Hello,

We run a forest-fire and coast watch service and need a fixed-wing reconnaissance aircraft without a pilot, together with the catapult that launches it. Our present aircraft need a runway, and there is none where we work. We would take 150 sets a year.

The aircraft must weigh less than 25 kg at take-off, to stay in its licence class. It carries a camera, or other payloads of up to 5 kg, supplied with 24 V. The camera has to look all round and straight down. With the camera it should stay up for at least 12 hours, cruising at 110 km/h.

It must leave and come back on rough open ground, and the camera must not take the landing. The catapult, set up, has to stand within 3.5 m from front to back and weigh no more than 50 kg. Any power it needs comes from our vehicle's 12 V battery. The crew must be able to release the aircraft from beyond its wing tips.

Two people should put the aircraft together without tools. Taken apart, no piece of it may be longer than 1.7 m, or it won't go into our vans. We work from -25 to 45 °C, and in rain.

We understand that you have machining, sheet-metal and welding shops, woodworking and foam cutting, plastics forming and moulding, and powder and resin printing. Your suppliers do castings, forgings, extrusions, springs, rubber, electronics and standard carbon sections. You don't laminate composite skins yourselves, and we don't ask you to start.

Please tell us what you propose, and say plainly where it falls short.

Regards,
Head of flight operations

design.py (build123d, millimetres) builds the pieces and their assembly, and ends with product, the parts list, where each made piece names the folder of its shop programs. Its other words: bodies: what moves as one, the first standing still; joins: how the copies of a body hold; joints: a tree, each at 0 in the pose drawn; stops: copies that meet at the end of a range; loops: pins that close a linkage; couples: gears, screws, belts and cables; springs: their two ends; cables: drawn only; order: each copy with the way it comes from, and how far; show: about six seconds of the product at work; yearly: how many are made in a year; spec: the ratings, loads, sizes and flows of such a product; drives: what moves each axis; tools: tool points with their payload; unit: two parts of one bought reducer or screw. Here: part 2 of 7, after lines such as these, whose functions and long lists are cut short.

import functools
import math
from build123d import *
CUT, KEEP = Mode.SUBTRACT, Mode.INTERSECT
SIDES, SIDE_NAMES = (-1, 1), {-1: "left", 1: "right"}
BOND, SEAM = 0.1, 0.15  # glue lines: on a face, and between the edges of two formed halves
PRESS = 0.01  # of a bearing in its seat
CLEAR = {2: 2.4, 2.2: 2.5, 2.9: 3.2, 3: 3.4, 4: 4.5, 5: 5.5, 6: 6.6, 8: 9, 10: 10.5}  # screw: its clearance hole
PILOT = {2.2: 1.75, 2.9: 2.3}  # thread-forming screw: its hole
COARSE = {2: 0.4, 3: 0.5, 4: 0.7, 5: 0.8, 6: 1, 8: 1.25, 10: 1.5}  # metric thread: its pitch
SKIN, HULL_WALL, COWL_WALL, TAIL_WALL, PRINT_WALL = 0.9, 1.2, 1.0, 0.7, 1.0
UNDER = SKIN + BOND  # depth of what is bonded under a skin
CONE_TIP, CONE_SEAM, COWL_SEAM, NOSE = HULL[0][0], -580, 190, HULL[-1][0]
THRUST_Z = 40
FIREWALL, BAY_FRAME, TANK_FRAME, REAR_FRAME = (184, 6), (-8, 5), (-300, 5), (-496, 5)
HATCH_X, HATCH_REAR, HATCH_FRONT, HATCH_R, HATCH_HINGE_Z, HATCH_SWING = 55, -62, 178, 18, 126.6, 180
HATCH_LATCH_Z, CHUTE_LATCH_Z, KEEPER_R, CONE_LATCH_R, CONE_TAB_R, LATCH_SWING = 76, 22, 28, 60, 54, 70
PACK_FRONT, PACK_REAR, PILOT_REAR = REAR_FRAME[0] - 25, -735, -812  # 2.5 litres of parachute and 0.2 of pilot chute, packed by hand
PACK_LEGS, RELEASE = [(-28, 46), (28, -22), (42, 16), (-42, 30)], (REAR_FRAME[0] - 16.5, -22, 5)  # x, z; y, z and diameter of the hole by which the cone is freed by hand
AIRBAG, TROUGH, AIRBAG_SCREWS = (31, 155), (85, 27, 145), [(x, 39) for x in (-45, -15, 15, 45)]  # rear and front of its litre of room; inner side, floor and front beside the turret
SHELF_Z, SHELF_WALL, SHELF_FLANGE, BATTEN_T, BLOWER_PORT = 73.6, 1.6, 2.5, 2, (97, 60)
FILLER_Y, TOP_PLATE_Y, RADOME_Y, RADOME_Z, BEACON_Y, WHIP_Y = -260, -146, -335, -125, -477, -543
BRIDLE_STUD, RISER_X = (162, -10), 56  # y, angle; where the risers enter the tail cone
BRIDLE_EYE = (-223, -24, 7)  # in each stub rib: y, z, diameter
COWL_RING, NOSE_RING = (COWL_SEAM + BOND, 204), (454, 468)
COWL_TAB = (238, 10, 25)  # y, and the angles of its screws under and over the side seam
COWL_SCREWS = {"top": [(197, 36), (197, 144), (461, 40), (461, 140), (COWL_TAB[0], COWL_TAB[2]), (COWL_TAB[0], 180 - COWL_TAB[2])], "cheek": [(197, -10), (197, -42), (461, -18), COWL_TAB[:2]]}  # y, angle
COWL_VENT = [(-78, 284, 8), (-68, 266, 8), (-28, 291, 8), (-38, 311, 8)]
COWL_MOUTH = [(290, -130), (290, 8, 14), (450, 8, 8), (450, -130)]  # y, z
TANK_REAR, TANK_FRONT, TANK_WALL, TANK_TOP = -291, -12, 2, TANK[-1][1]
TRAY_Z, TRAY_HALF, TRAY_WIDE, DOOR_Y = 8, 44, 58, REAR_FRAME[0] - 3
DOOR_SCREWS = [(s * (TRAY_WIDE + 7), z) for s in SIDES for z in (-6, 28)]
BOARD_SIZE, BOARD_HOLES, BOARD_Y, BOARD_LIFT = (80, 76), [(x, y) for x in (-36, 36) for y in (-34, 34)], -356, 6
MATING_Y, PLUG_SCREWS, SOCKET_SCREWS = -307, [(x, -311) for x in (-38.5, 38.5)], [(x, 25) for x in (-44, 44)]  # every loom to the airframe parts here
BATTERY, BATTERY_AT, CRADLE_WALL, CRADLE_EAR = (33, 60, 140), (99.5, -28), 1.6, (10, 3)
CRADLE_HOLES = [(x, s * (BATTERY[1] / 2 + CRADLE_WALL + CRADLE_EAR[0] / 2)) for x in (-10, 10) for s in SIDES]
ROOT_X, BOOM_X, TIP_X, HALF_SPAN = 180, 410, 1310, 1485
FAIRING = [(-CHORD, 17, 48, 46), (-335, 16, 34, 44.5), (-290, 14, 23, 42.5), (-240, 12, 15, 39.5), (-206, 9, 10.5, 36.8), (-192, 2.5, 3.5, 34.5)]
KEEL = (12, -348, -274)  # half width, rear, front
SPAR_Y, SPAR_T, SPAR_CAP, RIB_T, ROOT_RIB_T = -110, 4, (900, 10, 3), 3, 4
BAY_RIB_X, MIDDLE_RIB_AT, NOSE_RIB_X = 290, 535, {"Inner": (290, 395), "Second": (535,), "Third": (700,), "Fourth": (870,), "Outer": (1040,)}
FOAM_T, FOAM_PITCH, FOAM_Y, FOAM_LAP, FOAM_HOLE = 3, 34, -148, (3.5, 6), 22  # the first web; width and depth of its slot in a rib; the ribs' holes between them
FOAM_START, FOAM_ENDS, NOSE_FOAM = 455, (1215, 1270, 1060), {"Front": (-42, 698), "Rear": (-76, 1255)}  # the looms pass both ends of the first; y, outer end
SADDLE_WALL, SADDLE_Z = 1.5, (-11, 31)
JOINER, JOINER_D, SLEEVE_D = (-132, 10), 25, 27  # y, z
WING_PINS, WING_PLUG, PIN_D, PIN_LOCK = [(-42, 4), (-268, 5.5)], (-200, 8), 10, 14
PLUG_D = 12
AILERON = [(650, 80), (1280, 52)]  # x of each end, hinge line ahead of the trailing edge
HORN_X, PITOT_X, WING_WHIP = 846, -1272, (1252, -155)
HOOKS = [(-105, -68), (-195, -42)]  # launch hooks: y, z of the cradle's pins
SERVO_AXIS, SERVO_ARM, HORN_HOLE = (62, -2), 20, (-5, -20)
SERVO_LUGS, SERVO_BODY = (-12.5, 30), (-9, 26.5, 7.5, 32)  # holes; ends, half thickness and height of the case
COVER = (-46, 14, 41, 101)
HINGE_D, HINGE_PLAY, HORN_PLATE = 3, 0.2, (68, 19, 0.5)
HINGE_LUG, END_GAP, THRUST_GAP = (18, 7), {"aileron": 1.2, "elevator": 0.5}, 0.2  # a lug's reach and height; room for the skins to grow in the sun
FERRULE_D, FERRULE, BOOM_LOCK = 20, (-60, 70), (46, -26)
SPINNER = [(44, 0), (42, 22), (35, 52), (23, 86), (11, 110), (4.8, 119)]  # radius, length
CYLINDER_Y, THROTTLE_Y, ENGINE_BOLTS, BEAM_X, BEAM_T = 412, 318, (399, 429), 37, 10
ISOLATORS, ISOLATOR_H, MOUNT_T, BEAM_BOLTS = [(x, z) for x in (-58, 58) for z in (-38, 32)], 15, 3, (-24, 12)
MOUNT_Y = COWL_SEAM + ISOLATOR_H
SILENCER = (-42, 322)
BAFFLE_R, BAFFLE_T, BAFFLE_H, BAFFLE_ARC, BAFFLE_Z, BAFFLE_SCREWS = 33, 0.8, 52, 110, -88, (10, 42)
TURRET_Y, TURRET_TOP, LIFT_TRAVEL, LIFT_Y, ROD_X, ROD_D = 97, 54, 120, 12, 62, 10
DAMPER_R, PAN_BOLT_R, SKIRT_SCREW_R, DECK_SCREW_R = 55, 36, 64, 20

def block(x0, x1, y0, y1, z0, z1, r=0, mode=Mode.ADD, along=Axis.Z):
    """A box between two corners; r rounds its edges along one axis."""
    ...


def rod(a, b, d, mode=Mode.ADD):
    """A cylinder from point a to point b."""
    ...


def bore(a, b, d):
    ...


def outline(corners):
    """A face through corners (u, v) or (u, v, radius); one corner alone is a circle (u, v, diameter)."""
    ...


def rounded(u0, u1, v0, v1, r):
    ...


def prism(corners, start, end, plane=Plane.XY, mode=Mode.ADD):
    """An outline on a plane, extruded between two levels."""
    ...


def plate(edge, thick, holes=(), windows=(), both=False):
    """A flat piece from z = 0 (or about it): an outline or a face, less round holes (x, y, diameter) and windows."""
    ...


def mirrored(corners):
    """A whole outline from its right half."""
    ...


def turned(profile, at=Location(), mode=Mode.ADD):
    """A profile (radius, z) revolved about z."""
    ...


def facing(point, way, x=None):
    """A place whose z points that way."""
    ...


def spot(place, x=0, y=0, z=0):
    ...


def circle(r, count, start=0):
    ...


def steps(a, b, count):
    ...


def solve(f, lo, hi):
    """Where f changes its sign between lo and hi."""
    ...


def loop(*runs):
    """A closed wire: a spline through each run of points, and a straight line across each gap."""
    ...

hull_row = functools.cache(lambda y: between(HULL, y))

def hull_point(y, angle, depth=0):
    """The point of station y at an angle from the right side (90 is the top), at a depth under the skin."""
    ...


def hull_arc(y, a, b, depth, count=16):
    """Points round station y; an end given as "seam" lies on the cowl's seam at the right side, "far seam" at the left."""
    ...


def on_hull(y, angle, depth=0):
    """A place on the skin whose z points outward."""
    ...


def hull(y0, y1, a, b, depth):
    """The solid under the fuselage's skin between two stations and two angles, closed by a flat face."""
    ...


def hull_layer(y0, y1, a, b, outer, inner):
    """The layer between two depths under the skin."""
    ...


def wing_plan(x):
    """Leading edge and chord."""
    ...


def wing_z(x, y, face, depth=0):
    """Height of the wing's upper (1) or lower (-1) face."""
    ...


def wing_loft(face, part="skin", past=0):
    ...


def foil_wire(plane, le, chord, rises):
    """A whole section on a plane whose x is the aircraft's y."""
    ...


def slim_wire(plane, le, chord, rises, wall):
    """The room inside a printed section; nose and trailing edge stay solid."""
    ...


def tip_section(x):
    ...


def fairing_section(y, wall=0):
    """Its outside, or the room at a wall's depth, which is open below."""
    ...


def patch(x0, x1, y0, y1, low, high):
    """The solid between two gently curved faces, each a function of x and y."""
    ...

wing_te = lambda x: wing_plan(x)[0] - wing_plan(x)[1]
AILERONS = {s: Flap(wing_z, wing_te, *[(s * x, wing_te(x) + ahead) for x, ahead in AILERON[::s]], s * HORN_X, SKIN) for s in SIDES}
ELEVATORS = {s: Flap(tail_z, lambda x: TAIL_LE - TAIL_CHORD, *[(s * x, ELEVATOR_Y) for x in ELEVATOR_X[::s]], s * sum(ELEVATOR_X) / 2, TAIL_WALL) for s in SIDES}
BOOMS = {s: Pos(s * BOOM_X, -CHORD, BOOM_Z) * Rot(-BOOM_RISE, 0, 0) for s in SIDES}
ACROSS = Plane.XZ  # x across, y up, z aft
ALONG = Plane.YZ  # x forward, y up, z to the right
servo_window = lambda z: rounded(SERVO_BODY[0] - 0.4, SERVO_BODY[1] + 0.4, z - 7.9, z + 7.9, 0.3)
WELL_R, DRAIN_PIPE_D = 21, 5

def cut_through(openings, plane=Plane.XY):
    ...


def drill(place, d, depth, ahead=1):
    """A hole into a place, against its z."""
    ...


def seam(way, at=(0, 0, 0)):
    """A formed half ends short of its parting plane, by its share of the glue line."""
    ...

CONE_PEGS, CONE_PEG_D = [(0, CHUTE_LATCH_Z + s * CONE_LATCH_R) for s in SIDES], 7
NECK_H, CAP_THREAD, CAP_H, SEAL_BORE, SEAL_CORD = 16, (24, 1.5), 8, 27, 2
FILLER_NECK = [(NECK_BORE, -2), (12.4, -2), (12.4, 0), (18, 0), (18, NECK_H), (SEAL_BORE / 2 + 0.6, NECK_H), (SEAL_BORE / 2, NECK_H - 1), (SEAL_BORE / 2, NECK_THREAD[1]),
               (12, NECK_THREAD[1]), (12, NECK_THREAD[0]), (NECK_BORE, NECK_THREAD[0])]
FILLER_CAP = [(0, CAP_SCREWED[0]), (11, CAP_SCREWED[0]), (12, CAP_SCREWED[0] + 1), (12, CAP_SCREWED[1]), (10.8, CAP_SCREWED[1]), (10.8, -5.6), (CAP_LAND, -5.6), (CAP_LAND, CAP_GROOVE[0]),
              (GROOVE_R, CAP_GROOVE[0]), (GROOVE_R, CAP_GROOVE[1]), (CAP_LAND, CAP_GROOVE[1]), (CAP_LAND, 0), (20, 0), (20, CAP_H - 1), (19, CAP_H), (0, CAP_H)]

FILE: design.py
GRIP_R, GRIP_BAR, GRIP_DEPTH = 17.5, 5, 6.5


def make_filler_neck():
    with BuildPart() as part:
        turned(FILLER_NECK)
    return part.part


def grip_pocket():
    """One of the two recesses beside the cap's finger bar."""
    with BuildSketch(mode=Mode.PRIVATE) as sketch:
        Circle(GRIP_R)
        add(outline(rounded(-20, 20, -20, GRIP_BAR / 2, 0)), mode=CUT)
        fillet(sketch.vertices(), 4.5)
    return sketch.sketch


def make_filler_cap():
    """Its O-ring seals in the neck's bore, however tight the cap is, and keeps it from shaking loose; finger and thumb turn it by its bar with 0.7 N m."""
    with BuildPart() as part:
        turned(FILLER_CAP)
        for angle in (0, 180):
            extrude(Pos(0, 0, CAP_H) * Rot(0, 0, angle) * grip_pocket(), GRIP_DEPTH, dir=(0, 0, -1), mode=CUT)
    return part.part


WELL_FLOOR, WELL_DRAIN = TANK_TOP + 6, (-32, FILLER_Y, TANK_TOP + 9.5)


def make_filler_well():
    """Bonded under the shell round the filler, whose cut edge it lines: spilt fuel and rain leave by its hose, and never enter the hull."""
    y, at = FILLER_Y, Pos(0, FILLER_Y, WELL_FLOOR)
    with BuildPart() as part:
        add(crown(y - 34, y + 34, HULL_WALL + BOND, HULL_WALL + 2))
        prism([(0, y, 60)], 50, 150, mode=KEEP)
        add(Solid.make_cylinder(WELL_R + 2, 30).moved(at) & hull(y - 35, y + 35, 50, 130, 0))
        rod((0, *WELL_DRAIN[1:]), WELL_DRAIN, 5)
        bore(spot(at, z=2), spot(at, z=30), 2 * WELL_R)
        bore(spot(at, z=-1), spot(at, z=3), 37.5)
        bore((0, *WELL_DRAIN[1:]), WELL_DRAIN, 2.8)
    return part.part


def make_drain_pipe():
    """Bonded through a stub, whose hole it covers. The tank's vent and the filler's spill end 30 below the skin, clear of the wings' polycarbonate, which petrol would craze."""
    r = DRAIN_PIPE_D / 2
    with BuildPart() as part:
        turned([(1.1, -9), (2, -9), (2.3, -7), (2, -7), (2, -3), (r, -3), (r, 0), (5.5, 0), (5.5, 1.2), (r, 3), (r, 30), (1.1, 30)])
    return part.part


def make_neck_seal():
    """Bonded under the well, and stretched over the filler's neck."""
    with BuildPart() as part:
        plate([(0, 0, 2 * WELL_R + 4)], 1.5, holes=[(0, 0, 35.4)])
    return part.part


# ---- Airbag hatch

HATCH_HINGE, HATCH_EYE = (HATCH_REAR - 1, HATCH_HINGE_Z), (161, 110.5)
KEEPER = Pos(0, 163, HATCH_LATCH_Z + KEEPER_R) * Rot(-90, 0, 0)
crown = lambda y0, y1, outer, inner: hull_layer(y0, y1, 55, 125, outer, inner)


def make_hatch_frame():
    y, z = HATCH_HINGE
    with BuildPart() as part:
        add(crown(HATCH_REAR - 24, FIREWALL[0] + 4, HULL_WALL + BOND, 4.3))
        prism(rounded(-HATCH_X - 7, HATCH_X + 7, HATCH_REAR - 18, FIREWALL[0] - 0.3, HATCH_R), 50, 150, mode=KEEP)
        prism(rounded(-HATCH_X + 5, HATCH_X - 5, HATCH_REAR + 14, HATCH_FRONT - 4, HATCH_R - 5), 50, 150, mode=CUT)
        block(-19.5, 19.5, y - 7, y + 3.5, z - 7, z - 2.4, 1.5, along=Axis.X)
        prism(rounded(y - 3.4, y + 3.4, z - 6, z + 3.4, 3), -19.5, 19.5, ALONG)  # hinge lugs
        prism([(y - 3.7, z + 5), (y - 3.7, z - 4), (y + 3.5, z - 4), (y + 3.5, z - 8), (y + 17, z - 8), (y + 17, z + 5)], -12.3, 12.3, ALONG, CUT)
        bore((-21, y, z), (21, y, z), 3 + BOND)
    return part.part


def make_hatch():
    """The airbag lifts it, and the airstream folds it right back onto the top plate. Tied to its tip, the bag's rear half goes with it,
    so the mattress lies from y = 175 to -475, centred on the centre of mass, and the hatch lies flat between it and the fuselage."""
    y, z = HATCH_HINGE
    with BuildPart() as part:
        add(crown(HATCH_REAR - 4, HATCH_FRONT + 4, 0, HULL_WALL))
        prism(rounded(-HATCH_X + 0.5, HATCH_X - 0.5, HATCH_REAR + 0.5, HATCH_FRONT - 0.5, HATCH_R - 0.5), 50, 150, mode=KEEP)
        block(-20.3, 20.3, y - 5, y + 4.6, 100, 140, mode=CUT)
        rod((-12, y, z), (12, y, z), 6.4)
        prism([(y, z - 3), (y + 14, z - 3), (y + 14, z - 2), (y + 9, z - 1), (y + 1.5, z + 2.7)], -12, 12, ALONG)
        bore((-13, y, z), (13, y, z), 3.3)
        block(-5, 5, 157, 167, spot(KEEPER).Z - 4.5, hull_row(167)[1] - 0.6, 2)
        bore(spot(KEEPER, z=-4), spot(KEEPER, z=5), 4 + BOND)
        bore((-6, *HATCH_EYE), (6, *HATCH_EYE), 3)
    return part.part


LATCH_HOLES = [(0, 0, 3.2), (0, SERVO_ARM, 2 - PRESS)]


def make_latch_hook():
    """Its claw lies over the keeper in line with the shaft, so the load doesn't turn the servo."""
    low, high = KEEPER_R - 3.8, KEEPER_R + 2.3
    with BuildPart() as part:
        plate([(-7, -6, 5), (6, -6, 5), (6, low, 1), (-2.3, low, 1), (-2.3, high, 1), (3, high), (7, high + 1.2, 0.8), (7, 35, 2), (-7, 35, 4)], 2, holes=LATCH_HOLES)
    return part.part


def airbag_room(more):
    """Over the turret and down both its sides, grown by so much; the upper shell closes it."""
    (rear, front), (inner, floor, end) = AIRBAG, TROUGH
    with BuildPart(mode=Mode.PRIVATE) as room:
        block(-150, 150, rear - more, front + more, SHELF_Z + SHELF_WALL - more, 140)
        for side in SIDES:
            block(side * (inner - more), side * 150, rear - more, end + more, floor - more, 100)
    return room.part


under_crown = lambda depth: hull(AIRBAG[0] - 12, AIRBAG[1] + 12, 2, 178, depth)


def make_airbag_shelf():
    """A tray, bonded to the upper shell by its flange; it keeps the fabric off the lift's gears and the latch.
    With the airbag folded back on its batten, a key reaches the turret's screws through four holes."""
    x, z = BLOWER_PORT
    with BuildPart() as part:
        add(airbag_room(8).cut(under_crown(HULL_WALL + BOND + SHELF_FLANGE)))
        add(airbag_room(SHELF_WALL))
        add(under_crown(HULL_WALL + SEAM), mode=KEEP)
        block(-150, 150, 0, 200, 0, 97, mode=KEEP)
        add(airbag_room(0), mode=CUT)
        cut_through([[(*p, CLEAR[3])] for p in AIRBAG_SCREWS] + [[(u, TURRET_Y + v, 10)] for u, v in circle(DAMPER_R, 4, 45)])
        bore((x, TROUGH[2] - 1, z), (x, TROUGH[2] + 3, z), 13)
    return part.part


def make_top_plate():
    with BuildPart() as part:
        add(crown(TOP_PLATE_Y - 14, TOP_PLATE_Y + 14, -2.3, -BOND))
        prism(rounded(-42, 42, TOP_PLATE_Y - 10, TOP_PLATE_Y + 10, 3), 50, 150, mode=KEEP)
    return part.part


def make_radome():
    with BuildPart() as part:
        turned([(0, 0), (49, 0, 10), (54, 50), (52.6, 50), (47.7, 1.4, 9), (0, 1.4)], Pos(0, RADOME_Y, RADOME_Z))
        add(hull(RADOME_Y - 60, RADOME_Y + 60, 180, 360, -BOND), mode=CUT)
    return part.part


# ---- Cowl: polypropylene, which bears petrol and oil; it is flamed and primed for its paint

def cowl_screws(which, side=1):
    return [on_hull(y, 90 + side * (a - 90), -0.04) for y, a in COWL_SCREWS[which]]  # the heads lie on the paint


ALL_COWL_SCREWS = cowl_screws("cheek", -1) + cowl_screws("cheek") + cowl_screws("top")


def make_cowl_top():
    with BuildPart() as part:
        add(hull_layer(COWL_SEAM + 0.3, NOSE, "seam", "far seam", 0, COWL_WALL))
        seam((0, 0, 1), (0, 0, THRUST_Z))
        cut_through([COWL_VENT])
        for place in cowl_screws("top"):
            drill(place, CLEAR[2.9], 3)
    return part.part


def make_cowl_cheek(side):
    with BuildPart() as part:
        add(hull_layer(COWL_SEAM + 0.3, NOSE, -90, "seam", 0, COWL_WALL))
        seam((0, 0, -1), (0, 0, THRUST_Z))
        seam((1, 0, 0))
        cut_through([COWL_MOUTH], ALONG)
        for place in cowl_screws("cheek"):
            drill(place, CLEAR[2.9], 3)
        if side < 0:
            mirror(about=Plane.YZ, mode=Mode.REPLACE)
    return part.part


def make_left_cowl_cheek():
    return make_cowl_cheek(-1)


def make_right_cowl_cheek():
    return make_cowl_cheek(1)


def hull_ring(y0, y1, outer, inner):
    whole = lambda y, depth: loop(hull_arc(y, -90, 90, depth), hull_arc(y, 90, 270, depth))
    add(Solid.make_loft([whole(y, outer) for y in steps(y0, y1, 2)]))
    add(Solid.make_loft([whole(y, inner) for y in steps(y0 - 1, y1 + 1, 2)]), mode=CUT)


def make_screwed_ring(y0, y1):
    with BuildPart() as part:
        hull_ring(y0, y1, COWL_WALL + 0.03, 4)
        for place in ALL_COWL_SCREWS:
            if y0 < place.position.Y < y1:
                rod(spot(place, z=-2.5), spot(place, z=-9), 7)
                drill(place, PILOT[2.9], 10)
    return part.part


def make_cowl_ring():
    return make_screwed_ring(*COWL_RING)


def make_cowl_tab(side):
    """It ties the top to a cheek across their seam."""
    y, *angles = COWL_TAB
    with BuildPart() as part:
        add(hull_layer(y - 7, y + 7, angles[0] - 4, angles[1] + 4, COWL_WALL + 0.03, 4))
        for place in [on_hull(y, a, -0.04) for a in angles]:
            rod(spot(place, z=-2.5), spot(place, z=-9), 7)
            drill(place, PILOT[2.9], 10)
        if side < 0:
            mirror(about=Plane.YZ, mode=Mode.REPLACE)
    return part.part


def make_left_cowl_tab():
    return make_cowl_tab(-1)


def make_right_cowl_tab():
    return make_cowl_tab(1)


def make_nose_ring():
    return make_screwed_ring(*NOSE_RING)


# ---- Tail cone: the parachute's housing

def make_cone_half(side):
    with BuildPart() as part:
        add(hull_layer(CONE_TIP, CONE_SEAM - 0.3, -90, 90, 0, COWL_WALL))
        seam((1, 0, 0))
        if side < 0:
            mirror(about=Plane.YZ, mode=Mode.REPLACE)
    return part.part


def make_left_cone_half():
    return make_cone_half(-1)


def make_right_cone_half():
    return make_cone_half(1)


SPIGOT_DEPTH, SPIGOT_END = (1.5, 3.5), CONE_SEAM + 9  # outside and inside, under the skin
cone_section = lambda depth, y=CONE_SEAM - 1: Face(loop(*[[(p.X, p.Z, 0) for p in hull_arc(y, a, a + 180, depth)] for a in (-90, 90)]))


def make_cone_ring():
    """Its spigot lies in the shells' mouth with 0.5 of play: a lap that sheds rain and doesn't grip. Two tongues run forward along the pack and are pegged into the rear frame;
    the latch's ends lie in their notches. Its bore opens toward the pack as a funnel, and the tongues begin as ramps."""
    catch, front = DOOR_Y - 11.8, REAR_FRAME[0]
    whole = lambda y, depth: loop(hull_arc(y, -90, 90, depth), hull_arc(y, 90, 270, depth))
    with BuildPart() as part:
        hull_ring(CONE_SEAM - 13, CONE_SEAM - 0.5, COWL_WALL + BOND, 5)
        add(Solid.make_loft([whole(CONE_SEAM - 13.5, 1.9), whole(CONE_SEAM - 4, 5.5)], ruled=True), mode=CUT)
        extrude(ACROSS.offset(1 - CONE_SEAM) * cone_section(SPIGOT_DEPTH[0]).cut(cone_section(SPIGOT_DEPTH[1])).face(), SPIGOT_END - CONE_SEAM + 1, dir=(0, 1, 0))
        for way, (x, z) in zip(SIDES, CONE_PEGS):
            level, wall = lambda r: CHUTE_LATCH_Z + way * r, lambda y, depth: hull_point(y, 90 * way, depth).Z
            inner, outer, root = level(CONE_TAB_R), level(CONE_LATCH_R + 6), wall(CONE_SEAM - 1, 2.7)
            prism([(CONE_SEAM - 11, wall(CONE_SEAM - 11, 2.3)), (CONE_SEAM - 1, root), (SPIGOT_END, root), (SPIGOT_END + 18, outer), (front, outer), (front, inner), (SPIGOT_END + 12, inner)], -10, 10, ALONG)
            block(-7.5, 7.5, SPIGOT_END + 18, catch - 9, level(CONE_TAB_R + 2.5), level(CONE_LATCH_R + 8), 2, CUT)
            prism(mirrored([(11, catch - 4.2), (11, catch + 1.9), (6, catch)]), level(CONE_TAB_R - 1), level(CONE_LATCH_R + 1), mode=CUT)
            turned([(0, 0), (CONE_PEG_D / 2, 0), (CONE_PEG_D / 2, 3), (CONE_PEG_D / 2 - 1.5, 5), (0, 5)], facing((x, front, z), (0, 1, 0)))
        for side in SIDES:
            block(side * RISER_X - 5, side * RISER_X + 5, CONE_SEAM - 0.5, SPIGOT_END, -60, 0, mode=CUT)
    return part.part


def in_cone(front, rear, depth=COWL_WALL + 0.03):
    return Solid.make_loft([loop(hull_arc(y, -90, 90, depth), hull_arc(y, 90, 270, depth)) for y in steps(front, rear, 7)])


TETHER_AT, TETHER_BAR = facing((0, PILOT_REAR, sum(hull_row(PILOT_REAR - 24)[1:3]) / 2), (0, 1, 0), (1, 0, 0)), -19


def make_cone_plug():
    """Bonded in the cone's tip, it seats the pilot chute's spring. The tether that keeps the cone on the pilot chute's crown is tied to the bar across its bore."""
    with BuildPart() as part:
        add(in_cone(PILOT_REAR, PILOT_REAR - 28, COWL_WALL + BOND))
        drill(TETHER_AT, 17, 30)
        rod(spot(TETHER_AT, -9.5, 0, TETHER_BAR), spot(TETHER_AT, 9.5, 0, TETHER_BAR), 5)
    return part.part


def make_pack_plate():
    """It stands on the bay door and keeps the pack off the latch; the pilot chute's spring pushes the cone away from it.
    With no power, a 4 mm rod goes in through the shell and this plate's guide, and pushes the latch open with about 30 N."""
    high, (y, z, _), half = DOOR_Y - PACK_FRONT, RELEASE, TRAY_WIDE + 2
    with BuildPart() as part:
        prism(mirrored([(half, -28, 4), (half, 62, 30)]), high - 2.4, high)
        block(24, half, z - 4.5, z + 4.5, DOOR_Y - y - 4.5, high - 1)
        for u, v in PACK_LEGS:
            rod((u, v, 0), (u, v, high - 1), 7)
            bore((u, v, 0), (u, v, 9), PILOT[2.9])
        turned([(0, -half + 20), (2.3, -half + 20), (2.3, -5), (3.5, 0), (0, 0)], facing((half, z, DOOR_Y - y), (1, 0, 0)), CUT)
    return part.part


def make_cone_latch():
    """A bar whose two ends share the load, so that it doesn't tilt the servo's shaft."""
    with BuildPart() as part:
        plate(mirrored([(5, -CONE_LATCH_R, 3), (9, 0), (5, CONE_LATCH_R, 3)]), 3, holes=LATCH_HOLES)
    return part.part


# ---- Electronics drawer

def make_bay_door():
    with BuildPart() as part:
        plate(rounded(-TRAY_WIDE - 13, TRAY_WIDE + 13, -31, 55, 22), 3, holes=[*[(*p, CLEAR[3]) for p in DOOR_SCREWS], *[(*p, CLEAR[2.9]) for p in PACK_LEGS], *[(x, CHUTE_LATCH_Z, CLEAR[2]) for x in SERVO_LUGS]],
              windows=[servo_window(CHUTE_LATCH_Z), *[rounded(x - 10.1, x + 10.1, TRAY_Z - 0.1, TRAY_Z + 3.1, 0) for x in (-26, 26)]])
    return part.part


def make_tray():
    rear, front = REAR_FRAME[0], TANK_FRAME[0] - 1
    with BuildPart() as part:
        plate(mirrored([(16, rear), (16, DOOR_Y), (36, DOOR_Y), (36, rear), (TRAY_WIDE, rear), (TRAY_WIDE, -404, 8), (TRAY_HALF, -380, 8), (TRAY_HALF, front, 4), (20, front), (20, front + 4), (18, front + 6)]), 3,
              holes=[*[(x, BOARD_Y + y, CLEAR[3]) for x, y in BOARD_HOLES], *[(*p, CLEAR[3]) for p in PLUG_SCREWS]])
    return part.part


def make_autopilot_pad():
    with BuildPart() as part:
        plate(rounded(-23, 23, -33, 33, 3), 4)
    return part.part


def make_battery_cradle():
    """A sleeve that shuts the battery in against the bay frame; z points forward. With the turret off, both come out through its hole."""
    w, h, length, (ear, thick) = BATTERY[0] / 2 + 0.2, BATTERY[1] / 2 + 0.2, BATTERY[2] + 0.2, CRADLE_EAR
    with BuildPart() as part:
        block(-w - CRADLE_WALL, w + CRADLE_WALL, -h - CRADLE_WALL, h + CRADLE_WALL, 0, length + CRADLE_WALL, 2)
        plate(rounded(-w + 1, w - 1, -h - CRADLE_WALL - ear, h + CRADLE_WALL + ear, 4), thick, holes=[(*p, CLEAR[3]) for p in CRADLE_HOLES])
        block(-w, w, -h, h, -1, length, mode=CUT)
        cut_through([rounded(10 - h, h - 10, *ends, 6) for ends in ((-10, 24), (34, 78), (88, length - 10))], ALONG)  # the first lets the leads out
    return part.part


def make_power_board():
    with BuildPart() as part:
        plate(rounded(-BOARD_SIZE[0] / 2, BOARD_SIZE[0] / 2, -BOARD_SIZE[1] / 2, BOARD_SIZE[1] / 2, 0), 1.6, holes=[(*p, 3.2) for p in BOARD_HOLES])
    return part.part


# ======================================================================== Engine mount and spinner

def make_mount_plate():
    with BuildPart() as part:
        plate(mirrored([(29, -26, 6), (29, -48, 4), (69, -48, 9), (69, -24, 8), (48, -12, 8), (48, 8, 8), (68, 22, 8), (68, 41, 9), (29, 41, 4), (29, 4, 6)]), MOUNT_T,
              holes=[*[(*p, CLEAR[5]) for p in ISOLATORS], *[(s * BEAM_X, z, CLEAR[5]) for s in SIDES for z in BEAM_BOLTS]])
    return part.part


BEAM_LENGTH = ENGINE_BOLTS[1] + 8 - MOUNT_Y - MOUNT_T
BEAM = [(0, -32), (22, -32, 20), (165, -14, 40), (BEAM_LENGTH, -14, 4), (BEAM_LENGTH, 0), (150, 0, 40), (22, 20, 20), (0, 20)]
BEAM_WINDOWS = [[(20, -24, 5), (62, -19, 5), (62, 7, 5), (20, 13, 5)], [(70, -18, 5), (118, -13, 4.5), (118, -3, 4.5), (70, 5, 5)]]
BEAM_TAPS = [*[((0, z, BEAM_T / 2), (1, 0, 0), 11) for z in BEAM_BOLTS], *[((y - MOUNT_Y - MOUNT_T, 0, BEAM_T / 2), (0, -1, 0), 14) for y in ENGINE_BOLTS]]

def tapped(holes, d):
    """Tapped holes (mouth, way, depth), each drilled three pitches deeper."""
    for at, way, depth in holes:
        bore(at, Vector(at) + Vector(way) * depth, d)
        bore(at, Vector(at) + Vector(way) * (depth + 3 * COARSE[d]), d - COARSE[d])


def make_engine_beam():
    with BuildPart() as part:
        plate(BEAM, BEAM_T, windows=BEAM_WINDOWS)
        tapped(BEAM_TAPS, 5)
    return part.part


# One each side of the cylinder leads the air through its fins; a third stands behind the silencer, and shields cowl and fuel hose
BAFFLES = [Pos(0, CYLINDER_Y, BAFFLE_Z) * Rot(0, 0, a) for a in (0, 180)] + [Pos(SILENCER[0] - 4, SILENCER[1] + 9, BAFFLE_Z) * Rot(0, 0, -90)]


def make_baffle():
    with BuildPart() as part:
        with BuildSketch(Plane.XZ.rotated((0, 0, -BAFFLE_ARC / 2))):
            add(outline(rounded(BAFFLE_R, BAFFLE_R + BAFFLE_T, 0, BAFFLE_H, 0)))
        revolve(axis=Axis.Z, revolution_arc=BAFFLE_ARC)
        for z in BAFFLE_SCREWS:
            bore((BAFFLE_R - 2, 0, z), (BAFFLE_R + 2, 0, z), CLEAR[3])
    return part.part


BACKPLATE = [(5, 0), (44, 0), (44, 2), (41.9, 2), (41.9, 3.5), (41.4, 4), (5, 4)]


def make_spinner_backplate():
    with BuildPart() as part:
        turned(BACKPLATE)
    return part.part


def make_spinner():
    """Along z from the backplate's rim; a screw down its middle draws it to the crankshaft."""
    outer = [(r, 0, z) for r, z in SPINNER]
    inner = [(42, 0, 2), (40.3, 0, 22), (33.4, 0, 52), (21.3, 0, 86), (9.5, 0, 108)]
    with BuildPart() as part:
        add(Solid.revolve(Face(loop(outer, [(3.8, 0, 119)], [(3.8, 0, 62)], [(2.25, 0, 62)], [(2.25, 0, 41.1)], [(6, 0, 41.1)], [(6, 0, 108)], inner[::-1], [(42, 0, 0)])), 360, Axis.Z))
        prism(rounded(-17, 17, -10, 25, 11), -60, 60, ALONG, CUT)
    return part.part


# ======================================================================== Wings

class Rib:
    """A flat web that stands between the skins from plan point a to b; its x runs from a, its y is the height."""

    def __init__(self, height, a, b, thick=RIB_T):
        self.height, self.a, self.b, self.thick = height, Vector(*a, 0), Vector(*b, 0), thick
        self.length = (self.b - self.a).length

    def place(self, side=1):
        a, way = (Vector(side * v.X, v.Y, 0) for v in (self.a, self.b - self.a))
        return Plane(a, x_dir=way, z_dir=(way.Y, -way.X, 0)).location

    def edge(self, s, face):
        return face * min(face * self.height((p := spot(self.place(), s, 0, t)).X, p.Y, face, UNDER) for t in (-self.thick / 2, self.thick / 2))

    def middle(self, s):
        return (self.edge(s, 1) + self.edge(s, -1)) / 2

    def runs(self):
        along = [self.length * t ** 1.7 for t in steps(0, 1, 14)]
        return [[(s, self.edge(s, face), 0) for s in along[::face]] for face in (1, -1)]

    def face(self):
        return Face(loop(*self.runs()))

    def straight(self, along):
        return [(s, self.edge(s, face)) for face in (1, -1) for s in along[::face]]

    def hole(self, y, z, d):
        return (y - self.a.Y) / (self.b.Y - self.a.Y) * self.length, z, d

    def lightening(self, *ys, rim=5, most=FOAM_HOLE):
        along = [self.hole(y, 0, 0)[0] for y in ys]
        return [(s, self.middle(s), min(round(self.edge(s, 1) - self.edge(s, -1) - 2 * rim), most)) for s in along]

    def lap(self, web):
        """Where a foam web is slotted over this rib: along the rib, along the web, and the height at which their slots meet."""
        s = self.hole(web.a.Y, 0, 0)[0]
        along = spot(self.place(), s).X - web.a.X
        return [(s, along, max(self.edge(s, 1) - FOAM_LAP[1], self.middle(s)))] if 5 < s < self.length - 5 and 5 < along < web.length - 5 else []


RIGHT = AILERONS[1]
BEHIND_SPAR = SPAR_Y - SPAR_T / 2 - BOND
HINGE_LUGS = (RIGHT.horn + RIB_T + THRUST_GAP, 424)  # from the aileron's inner end; the first lies between horn and thrust rib, and locates the aileron
plan = lambda flap, x, y: tuple(spot(flap.hinge, x, y, 0))[:2]
web_ahead = lambda flap, x: flap.size(x)[0] + 1.5 + RIB_T / 2


def hinge_rib(x, rear):
    ahead = solve(lambda y: plan(RIGHT, x, y)[1] - BEHIND_SPAR + 0.15, 0, 300)
    return Rib(wing_z, plan(RIGHT, x, ahead), plan(RIGHT, x, -rear))


def bay_rib(x):
    along = (x - AILERON[0][0]) / RIGHT.axis.X
    return Rib(wing_z, (x, BEHIND_SPAR), (x, plan(RIGHT, along, web_ahead(RIGHT, along) + RIB_T / 2 + 0.4)[1]))


in_wing = lambda x, y, face, depth: wing_z(x, y, face, depth + 0.06)  # a thicker glue line round the nose
ROOT_RIB = Rib(in_wing, *[(ROOT_X + BOND + ROOT_RIB_T / 2, y) for y in (-6, -362)], ROOT_RIB_T)
SLEEVE_DOUBLER = Rib(wing_z, *[(ROOT_X + ROOT_RIB_T + 2 * BOND + RIB_T, y) for y in (BEHIND_SPAR, -160)], 2 * RIB_T)
BAY_RIB, MIDDLE_RIB = (Rib(wing_z, (x, BEHIND_SPAR), (x, wing_te(x) + 30)) for x in (BAY_RIB_X, MIDDLE_RIB_AT))
NOSE_RIBS = {name: [Rib(in_wing, (x, wing_plan(x)[0] - 4), (x, SPAR_Y + SPAR_T / 2 + SPAR_CAP[2] + 2 * BOND)) for x in xs] for name, xs in NOSE_RIB_X.items()}
STUB_RIB = Rib(lambda x, y, face, depth: wing_z(x, y, face, HULL_WALL + BOND), *[(ROOT_X - ROOT_RIB_T / 2, y) for y in (-3, -358)], ROOT_RIB_T)
SPAR = Rib(wing_z, (ROOT_X + ROOT_RIB_T + 2 * BOND, SPAR_Y), (TIP_X - 13, SPAR_Y), SPAR_T)
INNER_BOOM_RIB, OUTER_BOOM_RIB = (Rib(wing_z, *[(BOOM_X + s * (KEEL[0] + BOND + t / 2), y) for y in (BEHIND_SPAR, -352)], t) for s, t in zip(SIDES, (2 * RIB_T, RIB_T)))
SLEEVE_END = BOOM_X + KEEL[0]  # the outer boom rib closes the sleeve, and keeps the joiner in its place
INNER_HINGE_RIB, OUTER_HINGE_RIB = hinge_rib(-RIB_T / 2, 62), hinge_rib(RIGHT.length + RIB_T / 2, 36)
SERVO_RIB, OUTER_RIB = bay_rib(910), bay_rib(1095)
REAR_WEB = Rib(wing_z, *[plan(RIGHT, x, web_ahead(RIGHT, x)) for x in (0.2, RIGHT.length - 0.2)])
ROOT_HOLES = [(*JOINER, SLEEVE_D + 0.2), (*WING_PLUG, PLUG_D + 0.2), *[(*p, PIN_D + 0.2) for p in WING_PINS]]
NTH = ("First", "Second", "Third", "Fourth", "Fifth", "Sixth")
CELLS = [FOAM_Y - FOAM_PITCH * (k - 0.5) for k in range(len(NTH))]  # the middle of the room ahead of each web
ROOT_BAY = (SLEEVE_DOUBLER.a.X + RIB_T + BOND, BAY_RIB_X - RIB_T / 2 - BOND)
ROOT_BAYS = (0, INNER_BOOM_RIB.a.X - RIB_T - BOND - ROOT_BAY[1])  # the two between root and boom take the same pieces
foam_web = lambda y, x0, x1, height=in_wing: Rib(height, (x0, y), (x1, y), FOAM_T)
ROOT_WEBS = {nth: foam_web(FOAM_Y - k * FOAM_PITCH, *ROOT_BAY) for k, nth in enumerate(NTH)}
WING_WEBS = {nth: foam_web(y, OUTER_BOOM_RIB.a.X + RIB_T / 2 + BOND if k else FOAM_START, FOAM_ENDS[k] if k < 3 else spot(INNER_HINGE_RIB.place(), INNER_HINGE_RIB.hole(y, 0, 0)[0]).X - 2)
             for k, nth in enumerate(NTH) for y in [ROOT_WEBS[nth].a.Y]}
NOSE_WEBS = {name: foam_web(y, ROOT_BAY[0], end) for name, (y, end) in NOSE_FOAM.items()}
SLOTTED_RIBS = [MIDDLE_RIB, INNER_HINGE_RIB, SERVO_RIB, OUTER_RIB, *[rib for ribs in NOSE_RIBS.values() for rib in ribs]]
SERVO_NOTCH = {"First": 7, "Second": 11.5, "Third": 5}  # top of the notch over the servo's bay
KEEL_OPENING = lambda side, more: rounded(side * BOOM_X - KEEL[0] - more, side * BOOM_X + KEEL[0] + more, KEEL[1] - more, KEEL[2] + more, 3 + more)
PITOT_LE = wing_plan(PITOT_X)[0]


def wing_cuts(side, face):
    cuts = [AILERONS[side].notch()]
    if face > 0:
        cuts.append(KEEL_OPENING(side, 0.3))
    else:
        lock = spot(BOOMS[side], 0, *BOOM_LOCK)
        cuts += [AILERONS[side].opening(), [(lock.X, lock.Y, 12)], [(side * WING_WHIP[0], WING_WHIP[1], 8.2)]]
    if side < 0:
        cuts.append(rounded(PITOT_X - 3.4, PITOT_X + 3.4, PITOT_LE - 7, PITOT_LE + 10, 2.2))
    return cuts


def make_wing_skin(side, face):
    with BuildPart() as part:
        add(wing_loft(face))
        seam((0, 0, face))
        if side < 0:
            mirror(about=Plane.YZ, mode=Mode.REPLACE)
        cut_through(wing_cuts(side, face))
    return part.part


def make_left_upper_wing_skin():
    return make_wing_skin(-1, 1)


def make_left_lower_wing_skin():
    return make_wing_skin(-1, -1)


def make_right_upper_wing_skin():
    return make_wing_skin(1, 1)


def make_right_lower_wing_skin():
    return make_wing_skin(1, -1)


def make_rib(rib, holes):
    half = FOAM_LAP[0] / 2
    laps = [lap for web in [*WING_WEBS.values(), *NOSE_WEBS.values()] for lap in rib.lap(web)] if rib in SLOTTED_RIBS else []
    with BuildPart() as part:
        plate(rib.face(), rib.thick, holes=holes, windows=[rounded(s - half, s + half, z - SEAM, 50, 0) for s, _, z in laps], both=True)
    return part.part


def make_foam_web(web, notches=()):
    """It is bonded to both skins, and slotted from below where it crosses a rib."""
    half, kink = FOAM_LAP[0] / 2, BOOM_X - web.a.X
    along = [0, web.length] if kink > web.length - 1 else [0] * (kink > 0) + steps(max(kink, 0), web.length, math.ceil(web.length / 100))
    slots = [rounded(s - half, s + half, -30, z + SEAM, 0) for rib in SLOTTED_RIBS for _, s, z in rib.lap(web)]
    with BuildPart() as part:
        plate(web.straight(along), FOAM_T, windows=[*slots, *notches], both=True)
    return part.part


def make_root_web(nth):
    return make_foam_web(ROOT_WEBS[nth])


def make_nose_web(which):
    return make_foam_web(NOSE_WEBS[which])


def make_wing_web(nth, side=1):
    """The first three bridge the servo's bay, which isn't in the same place in both wings."""
    web, bay = WING_WEBS[nth], AILERONS[side].bay
    ends = sorted(abs(spot(bay, x, web.a.Y - bay.position.Y).X) - web.a.X for x in (COVER[0] - 7, COVER[1] + 7))
    return make_foam_web(web, [rounded(*ends, -30, SERVO_NOTCH[nth], 2)] if nth in SERVO_NOTCH else [])


def make_first_root_web():
    return make_root_web("First")


def make_second_root_web():
    return make_root_web("Second")


def make_third_root_web():
    return make_root_web("Third")


def make_fourth_root_web():
    return make_root_web("Fourth")


def make_fifth_root_web():
    return make_root_web("Fifth")


def make_sixth_root_web():
    return make_root_web("Sixth")


def make_left_first_wing_web():
    return make_wing_web("First", -1)


def make_right_first_wing_web():
    return make_wing_web("First", 1)


def make_left_second_wing_web():
    return make_wing_web("Second", -1)


def make_right_second_wing_web():
    return make_wing_web("Second", 1)


def make_left_third_wing_web():
    return make_wing_web("Third", -1)


def make_right_third_wing_web():
    return make_wing_web("Third", 1)


def make_fourth_wing_web():
    return make_wing_web("Fourth")


def make_fifth_wing_web():
    return make_wing_web("Fifth")


def make_sixth_wing_web():
    return make_wing_web("Sixth")


def make_front_nose_web():
    return make_nose_web("Front")


def make_rear_nose_web():
    return make_nose_web("Rear")


def make_sleeve_saddle():
    """Two of them bond spar and sleeve together from the root to the boom, over 4000 mm2 each: the wing's bending at 4 g is under 0.5 MPa in either glue line."""
    (y, z), (low, high), r, wall = JOINER, SADDLE_Z, SLEEVE_D / 2 + BOND, SADDLE_WALL
    with BuildPart() as part:
        prism([(BEHIND_SPAR, low), (BEHIND_SPAR, high), (y, z + r + wall), (y, z - r - wall)], *ROOT_BAY, ALONG)
        add(Solid.extrude(ALONG.offset(ROOT_BAY[0]) * outline([(BEHIND_SPAR - wall, low + 2), (BEHIND_SPAR - wall, high - 2), (y, z + r - 0.1), (y, z - r + 0.1)]).cut(outline([(y, z, 2 * (r + wall))])).face(),
                          (ROOT_BAY[1] - ROOT_BAY[0], 0, 0)), mode=CUT)
        bore((ROOT_BAY[0], y, z), (ROOT_BAY[1], y, z), 2 * r)
    return part.part


def make_root_rib():
    return make_rib(ROOT_RIB, [ROOT_RIB.hole(*h) for h in ROOT_HOLES] + ROOT_RIB.lightening(-78, -170, -235, rim=8, most=40))


def make_sleeve_doubler():
    """The sleeve is a torque tube too: it takes the boom's pitching moment from the boom ribs to the root rib, and this lengthens its bond there."""
    return make_rib(SLEEVE_DOUBLER, [SLEEVE_DOUBLER.hole(*JOINER, SLEEVE_D + 0.2)])


def make_bay_rib():
    return make_rib(BAY_RIB, [BAY_RIB.hole(*JOINER, SLEEVE_D + 0.2)] + BAY_RIB.lightening(*CELLS[1:]))


def make_middle_rib():
    return make_rib(MIDDLE_RIB, MIDDLE_RIB.lightening(*CELLS[:5]))


def make_nose_rib(which):
    """It bears on both spar caps, and sets the two skins edge to edge at the leading edge."""
    rib = NOSE_RIBS[which][0]
    return make_rib(rib, rib.lightening(*[y - FOAM_PITCH / 2 + 2 for y, _ in NOSE_FOAM.values()], rim=7, most=18))


def make_inner_nose_rib():
    return make_nose_rib("Inner")


def make_second_nose_rib():
    return make_nose_rib("Second")


def make_third_nose_rib():
    return make_nose_rib("Third")


def make_fourth_nose_rib():
    return make_nose_rib("Fourth")


def make_outer_nose_rib():
    return make_nose_rib("Outer")


TIE_HOLE = (HOOKS[1][0] + 12, HOOKS[1][1] - 3)


def make_stub_rib():
    """It carries the joiner's sleeve and the wing pins; its two hooks, open to the rear, take the catapult's push, and its eye the parachute's opening shock."""
    (front_y, front_z), (rear_y, rear_z) = HOOKS
    s = lambda y: STUB_RIB.hole(y, 0, 0)[0]
    hook = lambda y, z: [(s(y - 9), z - 15, 2), (s(y - 9), z - 5.6, 1), (s(y + 5.1), z - 5.6, 5), (s(y + 5.1), z + 5.1, 5), (s(y - 12), z + 5.1, 2)]
    with BuildPart() as part:
        plate(STUB_RIB.face(), ROOT_RIB_T, both=True)
        plate([(s(-81), -5), (s(-81), -40, 20), (s(front_y + 19), front_z - 15, 9), *hook(front_y, front_z), (s(-135), -30, 10), (s(rear_y + 32), -28, 8),
               (s(rear_y + 17), rear_z - 15, 7), *hook(rear_y, rear_z)[:-1], (s(rear_y - 10), rear_z + 5.1), (s(BRIDLE_EYE[0] - 11), BRIDLE_EYE[1] - 9, 10), (s(BRIDLE_EYE[0] - 11), -5)], ROOT_RIB_T, both=True)
        cut_through([[STUB_RIB.hole(*h)] for h in [*ROOT_HOLES, (*TIE_HOLE, 4.5), BRIDLE_EYE]] + [[h] for h in STUB_RIB.lightening(-78, -170, -235, -305, rim=6, most=40)])
    return part.part


def make_spar():
    along = [0, *steps(BOOM_X - SPAR.a.X, SPAR.length, 8)]
    with BuildPart() as part:
        plate(SPAR.straight(along), SPAR_T, holes=[(1230 - SPAR.a.X, SPAR.middle(1230 - SPAR.a.X), 8)], both=True)
    return part.part


def spar_cap_place(side, face):
    """A carbon strip on the spar's front, along its upper or lower edge; the two carry the wing's bending."""
    length, high, thick = SPAR_CAP
    root, tip = (SPAR.edge(s, face) - face * (high / 2 + 0.3) for s in (1, length))
    return SPAR.place(side) * Pos(1, root, -side * (SPAR_T / 2 + BOND + thick / 2)) * Rot(0, 0, math.degrees(math.atan2(tip - root, length)))


def make_rear_web():
    slots = [rounded(x - 0.2 - RIB_T / 2 - SEAM, x - 0.2 + RIB_T / 2 + SEAM, z - HINGE_LUG[1] / 2 - SEAM, z + HINGE_LUG[1] / 2 + SEAM, 0) for x in HINGE_LUGS for z in [spot(RIGHT.hinge, x).Z]]
    with BuildPart() as part:
        plate(REAR_WEB.straight(steps(0, REAR_WEB.length, 4)), RIB_T, windows=slots, both=True)
    return part.part


def make_hinge_lug():
    """Bonded through the rear web, it carries the aileron's hinge rod between its ends."""
    reach, high = HINGE_LUG
    with BuildPart() as part:
        plate([(-high / 2, -high / 2, 3.4), (reach, -high / 2, 1), (reach, high / 2, 1), (-high / 2, high / 2, 3.4)], RIB_T, holes=[(0, 0, HINGE_D + HINGE_PLAY)], both=True)
    return part.part


def make_inner_boom_rib():
    return make_rib(INNER_BOOM_RIB, [INNER_BOOM_RIB.hole(*JOINER, SLEEVE_D + 0.2)] + INNER_BOOM_RIB.lightening(*CELLS[1:4]))


def make_outer_boom_rib():
    return make_rib(OUTER_BOOM_RIB, OUTER_BOOM_RIB.lightening(*CELLS[1:4]))


def hinge_hole(rib, flap, x):
    p = spot(flap.hinge, x)
    return rib.hole(p.Y, p.Z, HINGE_D + 0.1)


def make_inner_hinge_rib():
    return make_rib(INNER_HINGE_RIB, [hinge_hole(INNER_HINGE_RIB, RIGHT, -RIB_T / 2)] + INNER_HINGE_RIB.lightening(*CELLS[:4]))


def make_outer_hinge_rib():
    return make_rib(OUTER_HINGE_RIB, [hinge_hole(OUTER_HINGE_RIB, RIGHT, RIGHT.length + RIB_T / 2)] + OUTER_HINGE_RIB.lightening(-135, -165))


def make_servo_rib():
    return make_rib(SERVO_RIB, SERVO_RIB.lightening(*CELLS[:3]))


def make_outer_rib():
    return make_rib(OUTER_RIB, OUTER_RIB.lightening(*CELLS[:3]))


WING_PIN = [(0, -6), (7.5, -6), (7.5, -ROOT_RIB_T), (PIN_D / 2, -ROOT_RIB_T), (PIN_D / 2, 23), (PIN_D / 2 - 1, 24), (0, 24)]


def make_module_pin():
    """It locates a wing or the stabiliser; a thumb screw in its cross hole locks the front one."""
    with BuildPart() as part:
        turned(WING_PIN)
        bore((0, -6, PIN_LOCK), (0, 6, PIN_LOCK), 4)
    return part.part


LOCK_SEAT = 18  # from the wing pin's axis down to the thumb screw's head


def make_pin_block():
    with BuildPart() as part:
        block(-9.8, 9.8, -9, 9, -9, 10, 2, along=Axis.X)
        rod((0, 0, -LOCK_SEAT), (0, 0, -8), 11)
        bore((-11, 0, 0), (11, 0, 0), PIN_D + 0.3)
        bore((0, 0, -LOCK_SEAT - 1), (0, 0, 0), CLEAR[4])
    return part.part


# Printed pieces lie slanted in the powder, where they take least room
TIP_LIE, SHOULDER_LIE, FIN_LIE = 25, 42, Rot(-44, 0, 0)


def lay(part, place):
    """Turn the piece so that the place sets it back."""
    add(part.part.moved(place.inverse()), mode=Mode.REPLACE)


def make_wing_tip(side):
    # A piece of its own, as its droop can't be formed with the skins
    hollow = steps(TIP_X, HALF_SPAN - 25, 15)
    outer = hollow + steps(hollow[-1], HALF_SPAN, 4)[1:]
    with BuildPart() as part:
        add(Solid.make_loft([foil_wire(*tip_section(x)) for x in outer]))
        add(Solid.extrude(Face(slim_wire(*tip_section(TIP_X), UNDER)).moved(Pos(0.5, 0, 0)), (-12.5, 0, 0)))  # spigot
        add(Solid.make_loft([slim_wire(*tip_section(x), PRINT_WALL * (1 + ((x - TIP_X) / 135) ** 4)) for x in [TIP_X + 2, *hollow[1:]]]), mode=CUT)
        prism([(-66, -3, 2), (-66, 10, 2), (-88, 14.5, 9), (-138, 14.5, 9), (-200, 6.5, 2), (-200, -1.5, 2), (-120, -5.4, 9)], TIP_X - 13, TIP_X + 3, ALONG, CUT)
        lay(part, Rot(0, TIP_LIE, 0))
        if side < 0:
            mirror(about=Plane.YZ, mode=Mode.REPLACE)
    return part.part


def make_left_wing_tip():
    return make_wing_tip(-1)


def make_right_wing_tip():
    return make_wing_tip(1)


def make_boom_fairing(side):
    """About x = 0 at the boom. Its keel stands between two ribs and holds the boom's socket."""
    boom = Pos(-BOOM_X, 0, 0) * BOOMS[1]
    with BuildPart() as room:
        add(Solid.make_loft([fairing_section(y, 1.6) for y in steps(FAIRING[0][0] + 3, -222, 8)]))
        bore(spot(boom), spot(boom, y=FERRULE[1] + 20), FERRULE_D + 7)
        block(-KEEL[0], KEEL[0], KEEL[1] - 2, KEEL[2] + 2, -30, 30, mode=CUT)
    with BuildPart() as part:
        add(patch(-14, 14, KEEL[1] - 2, KEEL[2] + 2, lambda x, y: wing_z(BOOM_X + 14, y, -1, UNDER), lambda x, y: wing_z(BOOM_X, y, 1) + 0.7))
        prism(KEEL_OPENING(0, 0), -30, 60, mode=KEEP)
        add(Solid.make_loft([fairing_section(y) for y in steps(FAIRING[0][0], FAIRING[-1][0], 14)]))
        add(room.part, mode=CUT)
        rod(spot(boom, 0, *BOOM_LOCK), spot(boom, 0, BOOM_LOCK[0], -18), 11)
        bore(spot(boom, y=-3), spot(boom, y=FERRULE[1]), FERRULE_D + 0.2)
        bore(spot(boom), spot(boom, y=FERRULE[1] + 18), PLUG_D + 0.2)
        block(-4, 4, -293, KEEL[2] + 1, 0, 22, mode=CUT)
        bore(spot(boom, 0, BOOM_LOCK[0], BOOM_LOCK[1] - 1), spot(boom, 0, BOOM_LOCK[0]), CLEAR[4])
        if side < 0:
            mirror(about=Plane.YZ, mode=Mode.REPLACE)
    return part.part


def make_left_boom_fairing():
    return make_boom_fairing(-1)


def make_right_boom_fairing():
    return make_boom_fairing(1)


def make_pitot_holder():
    with BuildPart() as part:
        add(patch(-8, 8, -40, -12, *[lambda x, y, f=f: wing_z(PITOT_X - 8, PITOT_LE + y, f, UNDER) for f in (-1, 1)]))
        bore((0, -41, 1), (0, -11, 1), 6.2)
    return part.part


# ======================================================================== Ailerons, elevators and their servo bays

lug_stations = lambda side: [x if side > 0 else RIGHT.length - x for x in HINGE_LUGS]


def flap_cuts(flap, face):
    """The horn's slot, and an aileron's notches for its hinge lugs."""
    lugs = [x for side, aileron in AILERONS.items() if flap is aileron for x in lug_stations(side)]
    return [flap.horn_slot()] * (face < 0) + [rounded(x - 2.3, x + 2.3, 1.5, 20, 1.6) for x in lugs]


def make_flap_skin(flap, face):
    with BuildPart() as part:
        add(flap.loft(face))
        seam((0, 0, face))
        cut_through(flap_cuts(flap, face))
    return part.part


def make_left_upper_aileron_skin():
    return make_flap_skin(AILERONS[-1], 1)


def make_left_lower_aileron_skin():
    return make_flap_skin(AILERONS[-1], -1)


def make_right_upper_aileron_skin():
    return make_flap_skin(AILERONS[1], 1)


def make_right_lower_aileron_skin():
    return make_flap_skin(AILERONS[1], -1)


def make_upper_elevator_skin():
    return make_flap_skin(ELEVATORS[1], 1)


def make_lower_elevator_skin():
    return make_flap_skin(ELEVATORS[1], -1)


def make_flap_rib(flap, x, horn=False):
    """It turns on the hinge rod; one in each flap comes through the lower skin as the horn."""
    (nose, _, top), edge = flap.nose(x + RIB_T / 2, flap.wall + BOND)
    end = (top[0] + (edge[0] - top[0]) * (top[1] - 1) / (top[1] - edge[1]), 1)
    low = lambda p: (p[0], -p[1])
    eye = spot(Rot(-flap.droop, 0, 0), 0, *HORN_HOLE)
    with BuildPart() as part:
        with BuildSketch():
            with BuildLine():
                ThreePointArc(low(top), nose, top)
                Polyline(top, end, low(end), low(top))
            make_face()
            if horn:
                add(outline([(-14, 0), (-14, -10), (eye.Y - 3.6, eye.Z - 3.6, 3), (-1.5, eye.Z - 3.6, 3), (-1.5, 0)]))
                with Locations((eye.Y, eye.Z)):
                    Circle(2.05 / 2, mode=CUT)
            Circle((HINGE_D + HINGE_PLAY) / 2, mode=CUT)
        extrude(amount=RIB_T / 2, both=True)
    return part.part


FLAP_RIB_X, ELEVATOR_RIB_X = (gap + RIB_T / 2 for gap in END_GAP.values())
THRUST_RIB_X, MIDDLE_RIB_X = HINGE_LUGS[0] + RIB_T + THRUST_GAP, HINGE_LUGS[1] - 7


def make_inner_aileron_rib():
    return make_flap_rib(RIGHT, FLAP_RIB_X)


def make_thrust_aileron_rib():
    return make_flap_rib(RIGHT, THRUST_RIB_X)


def make_middle_aileron_rib():
    return make_flap_rib(RIGHT, MIDDLE_RIB_X)


def make_outer_aileron_rib():
    return make_flap_rib(RIGHT, RIGHT.length - FLAP_RIB_X)


def make_aileron_horn():
    return make_flap_rib(RIGHT, RIGHT.horn, horn=True)


def make_elevator_rib():
    return make_flap_rib(ELEVATORS[1], ELEVATOR_RIB_X)


def make_elevator_horn():
    return make_flap_rib(ELEVATORS[1], ELEVATORS[1].horn, horn=True)


def make_horn_plate():
    """It stiffens the upper skin over a horn."""
    with BuildPart() as part:
        plate(rounded(-HORN_PLATE[0] / 2, HORN_PLATE[0] / 2, -HORN_PLATE[1] / 2, HORN_PLATE[1] / 2, 3), HORN_PLATE[2])
    return part.part


def horn_plate_place(flap):
    def top(x, y):
        (_, _, a), b = flap.nose(x, 0)
        return Vector(x, y, a[1] + (b[1] - a[1]) * (y - a[0]) / (b[0] - a[0]) + BOND)
    x, y = flap.horn, -17
    along = top(x + 30, y) - top(x - 30, y)
    return flap.own * facing(top(x, y), along.cross(top(x, y + 5) - top(x, y - 5)), along)


SERVO_PLACE = Pos(-2.5, *SERVO_AXIS) * ALONG.location


COVER_SEAT = UNDER + 0.08


def make_servo_frame(flap):
    x0, x1, y0, y1 = COVER
    seat = flap.skin_z(COVER_SEAT)
    with BuildPart() as part:
        add(patch(x0 - 7, x1 + 7, y0 - 6, y1 + 6, seat, lambda x, y: seat(x, y) + 2.5))
        prism(rounded(x0 - 5, x1 + 5, y0 - 4, y1 + 4, 8), -30, 30, mode=KEEP)
        for place in flap.cover_screws():
            rod(spot(place, z=-1.5), spot(place, z=-7.5), 6)
        prism(rounded(x0 + 8.5, x1 - 8.5, y0 + 2.5, y1 - 2.5, 2), -30, 30, mode=CUT)
        for place in flap.cover_screws():
            drill(place, PILOT[2.2], 8)
    return part.part


def make_servo_cover(flap):
    """The servo lies on it, screwed to two posts; its arm comes out through the slot."""
    x0, x1, y0, y1 = COVER
    (y, z), skin = SERVO_AXIS, flap.skin_z(0)
    with BuildPart() as part:
        add(patch(x0 - 2, x1 + 2, y0 - 2, y1 + 2, skin, flap.skin_z(COVER_SEAT)))
        prism(rounded(x0, x1, y0, y1, 6), -30, 30, mode=KEEP)
        add(patch(-36.5, -4, y0 + 3.5, y1 - 3.5, flap.skin_z(0.4), lambda x, y: max(z - SERVO_BODY[2] - 0.2, flap.skin_z(1.1)(x, y))))
        for lug in SERVO_LUGS:
            block(-18.5, -10.5, y + lug - 3.2, y + lug + 3.2, skin(-14, y + lug) + 0.7, z + 4)
            bore((-10, y + lug, z), (-19, y + lug, z), PILOT[2.2])
        prism(rounded(-2.3, 2.3, y - 13, y + 13, 2), -30, 30, mode=CUT)
        for place in flap.cover_screws():
            drill(place, CLEAR[2.2], 3)
    return part.part


def make_left_servo_frame():
    return make_servo_frame(AILERONS[-1])


def make_right_servo_frame():
    return make_servo_frame(AILERONS[1])


def make_tail_servo_frame():
    return make_servo_frame(ELEVATORS[1])


def make_left_servo_cover():
    return make_servo_cover(AILERONS[-1])


def make_right_servo_cover():
    return make_servo_cover(AILERONS[1])


def make_tail_servo_cover():
    return make_servo_cover(ELEVATORS[1])
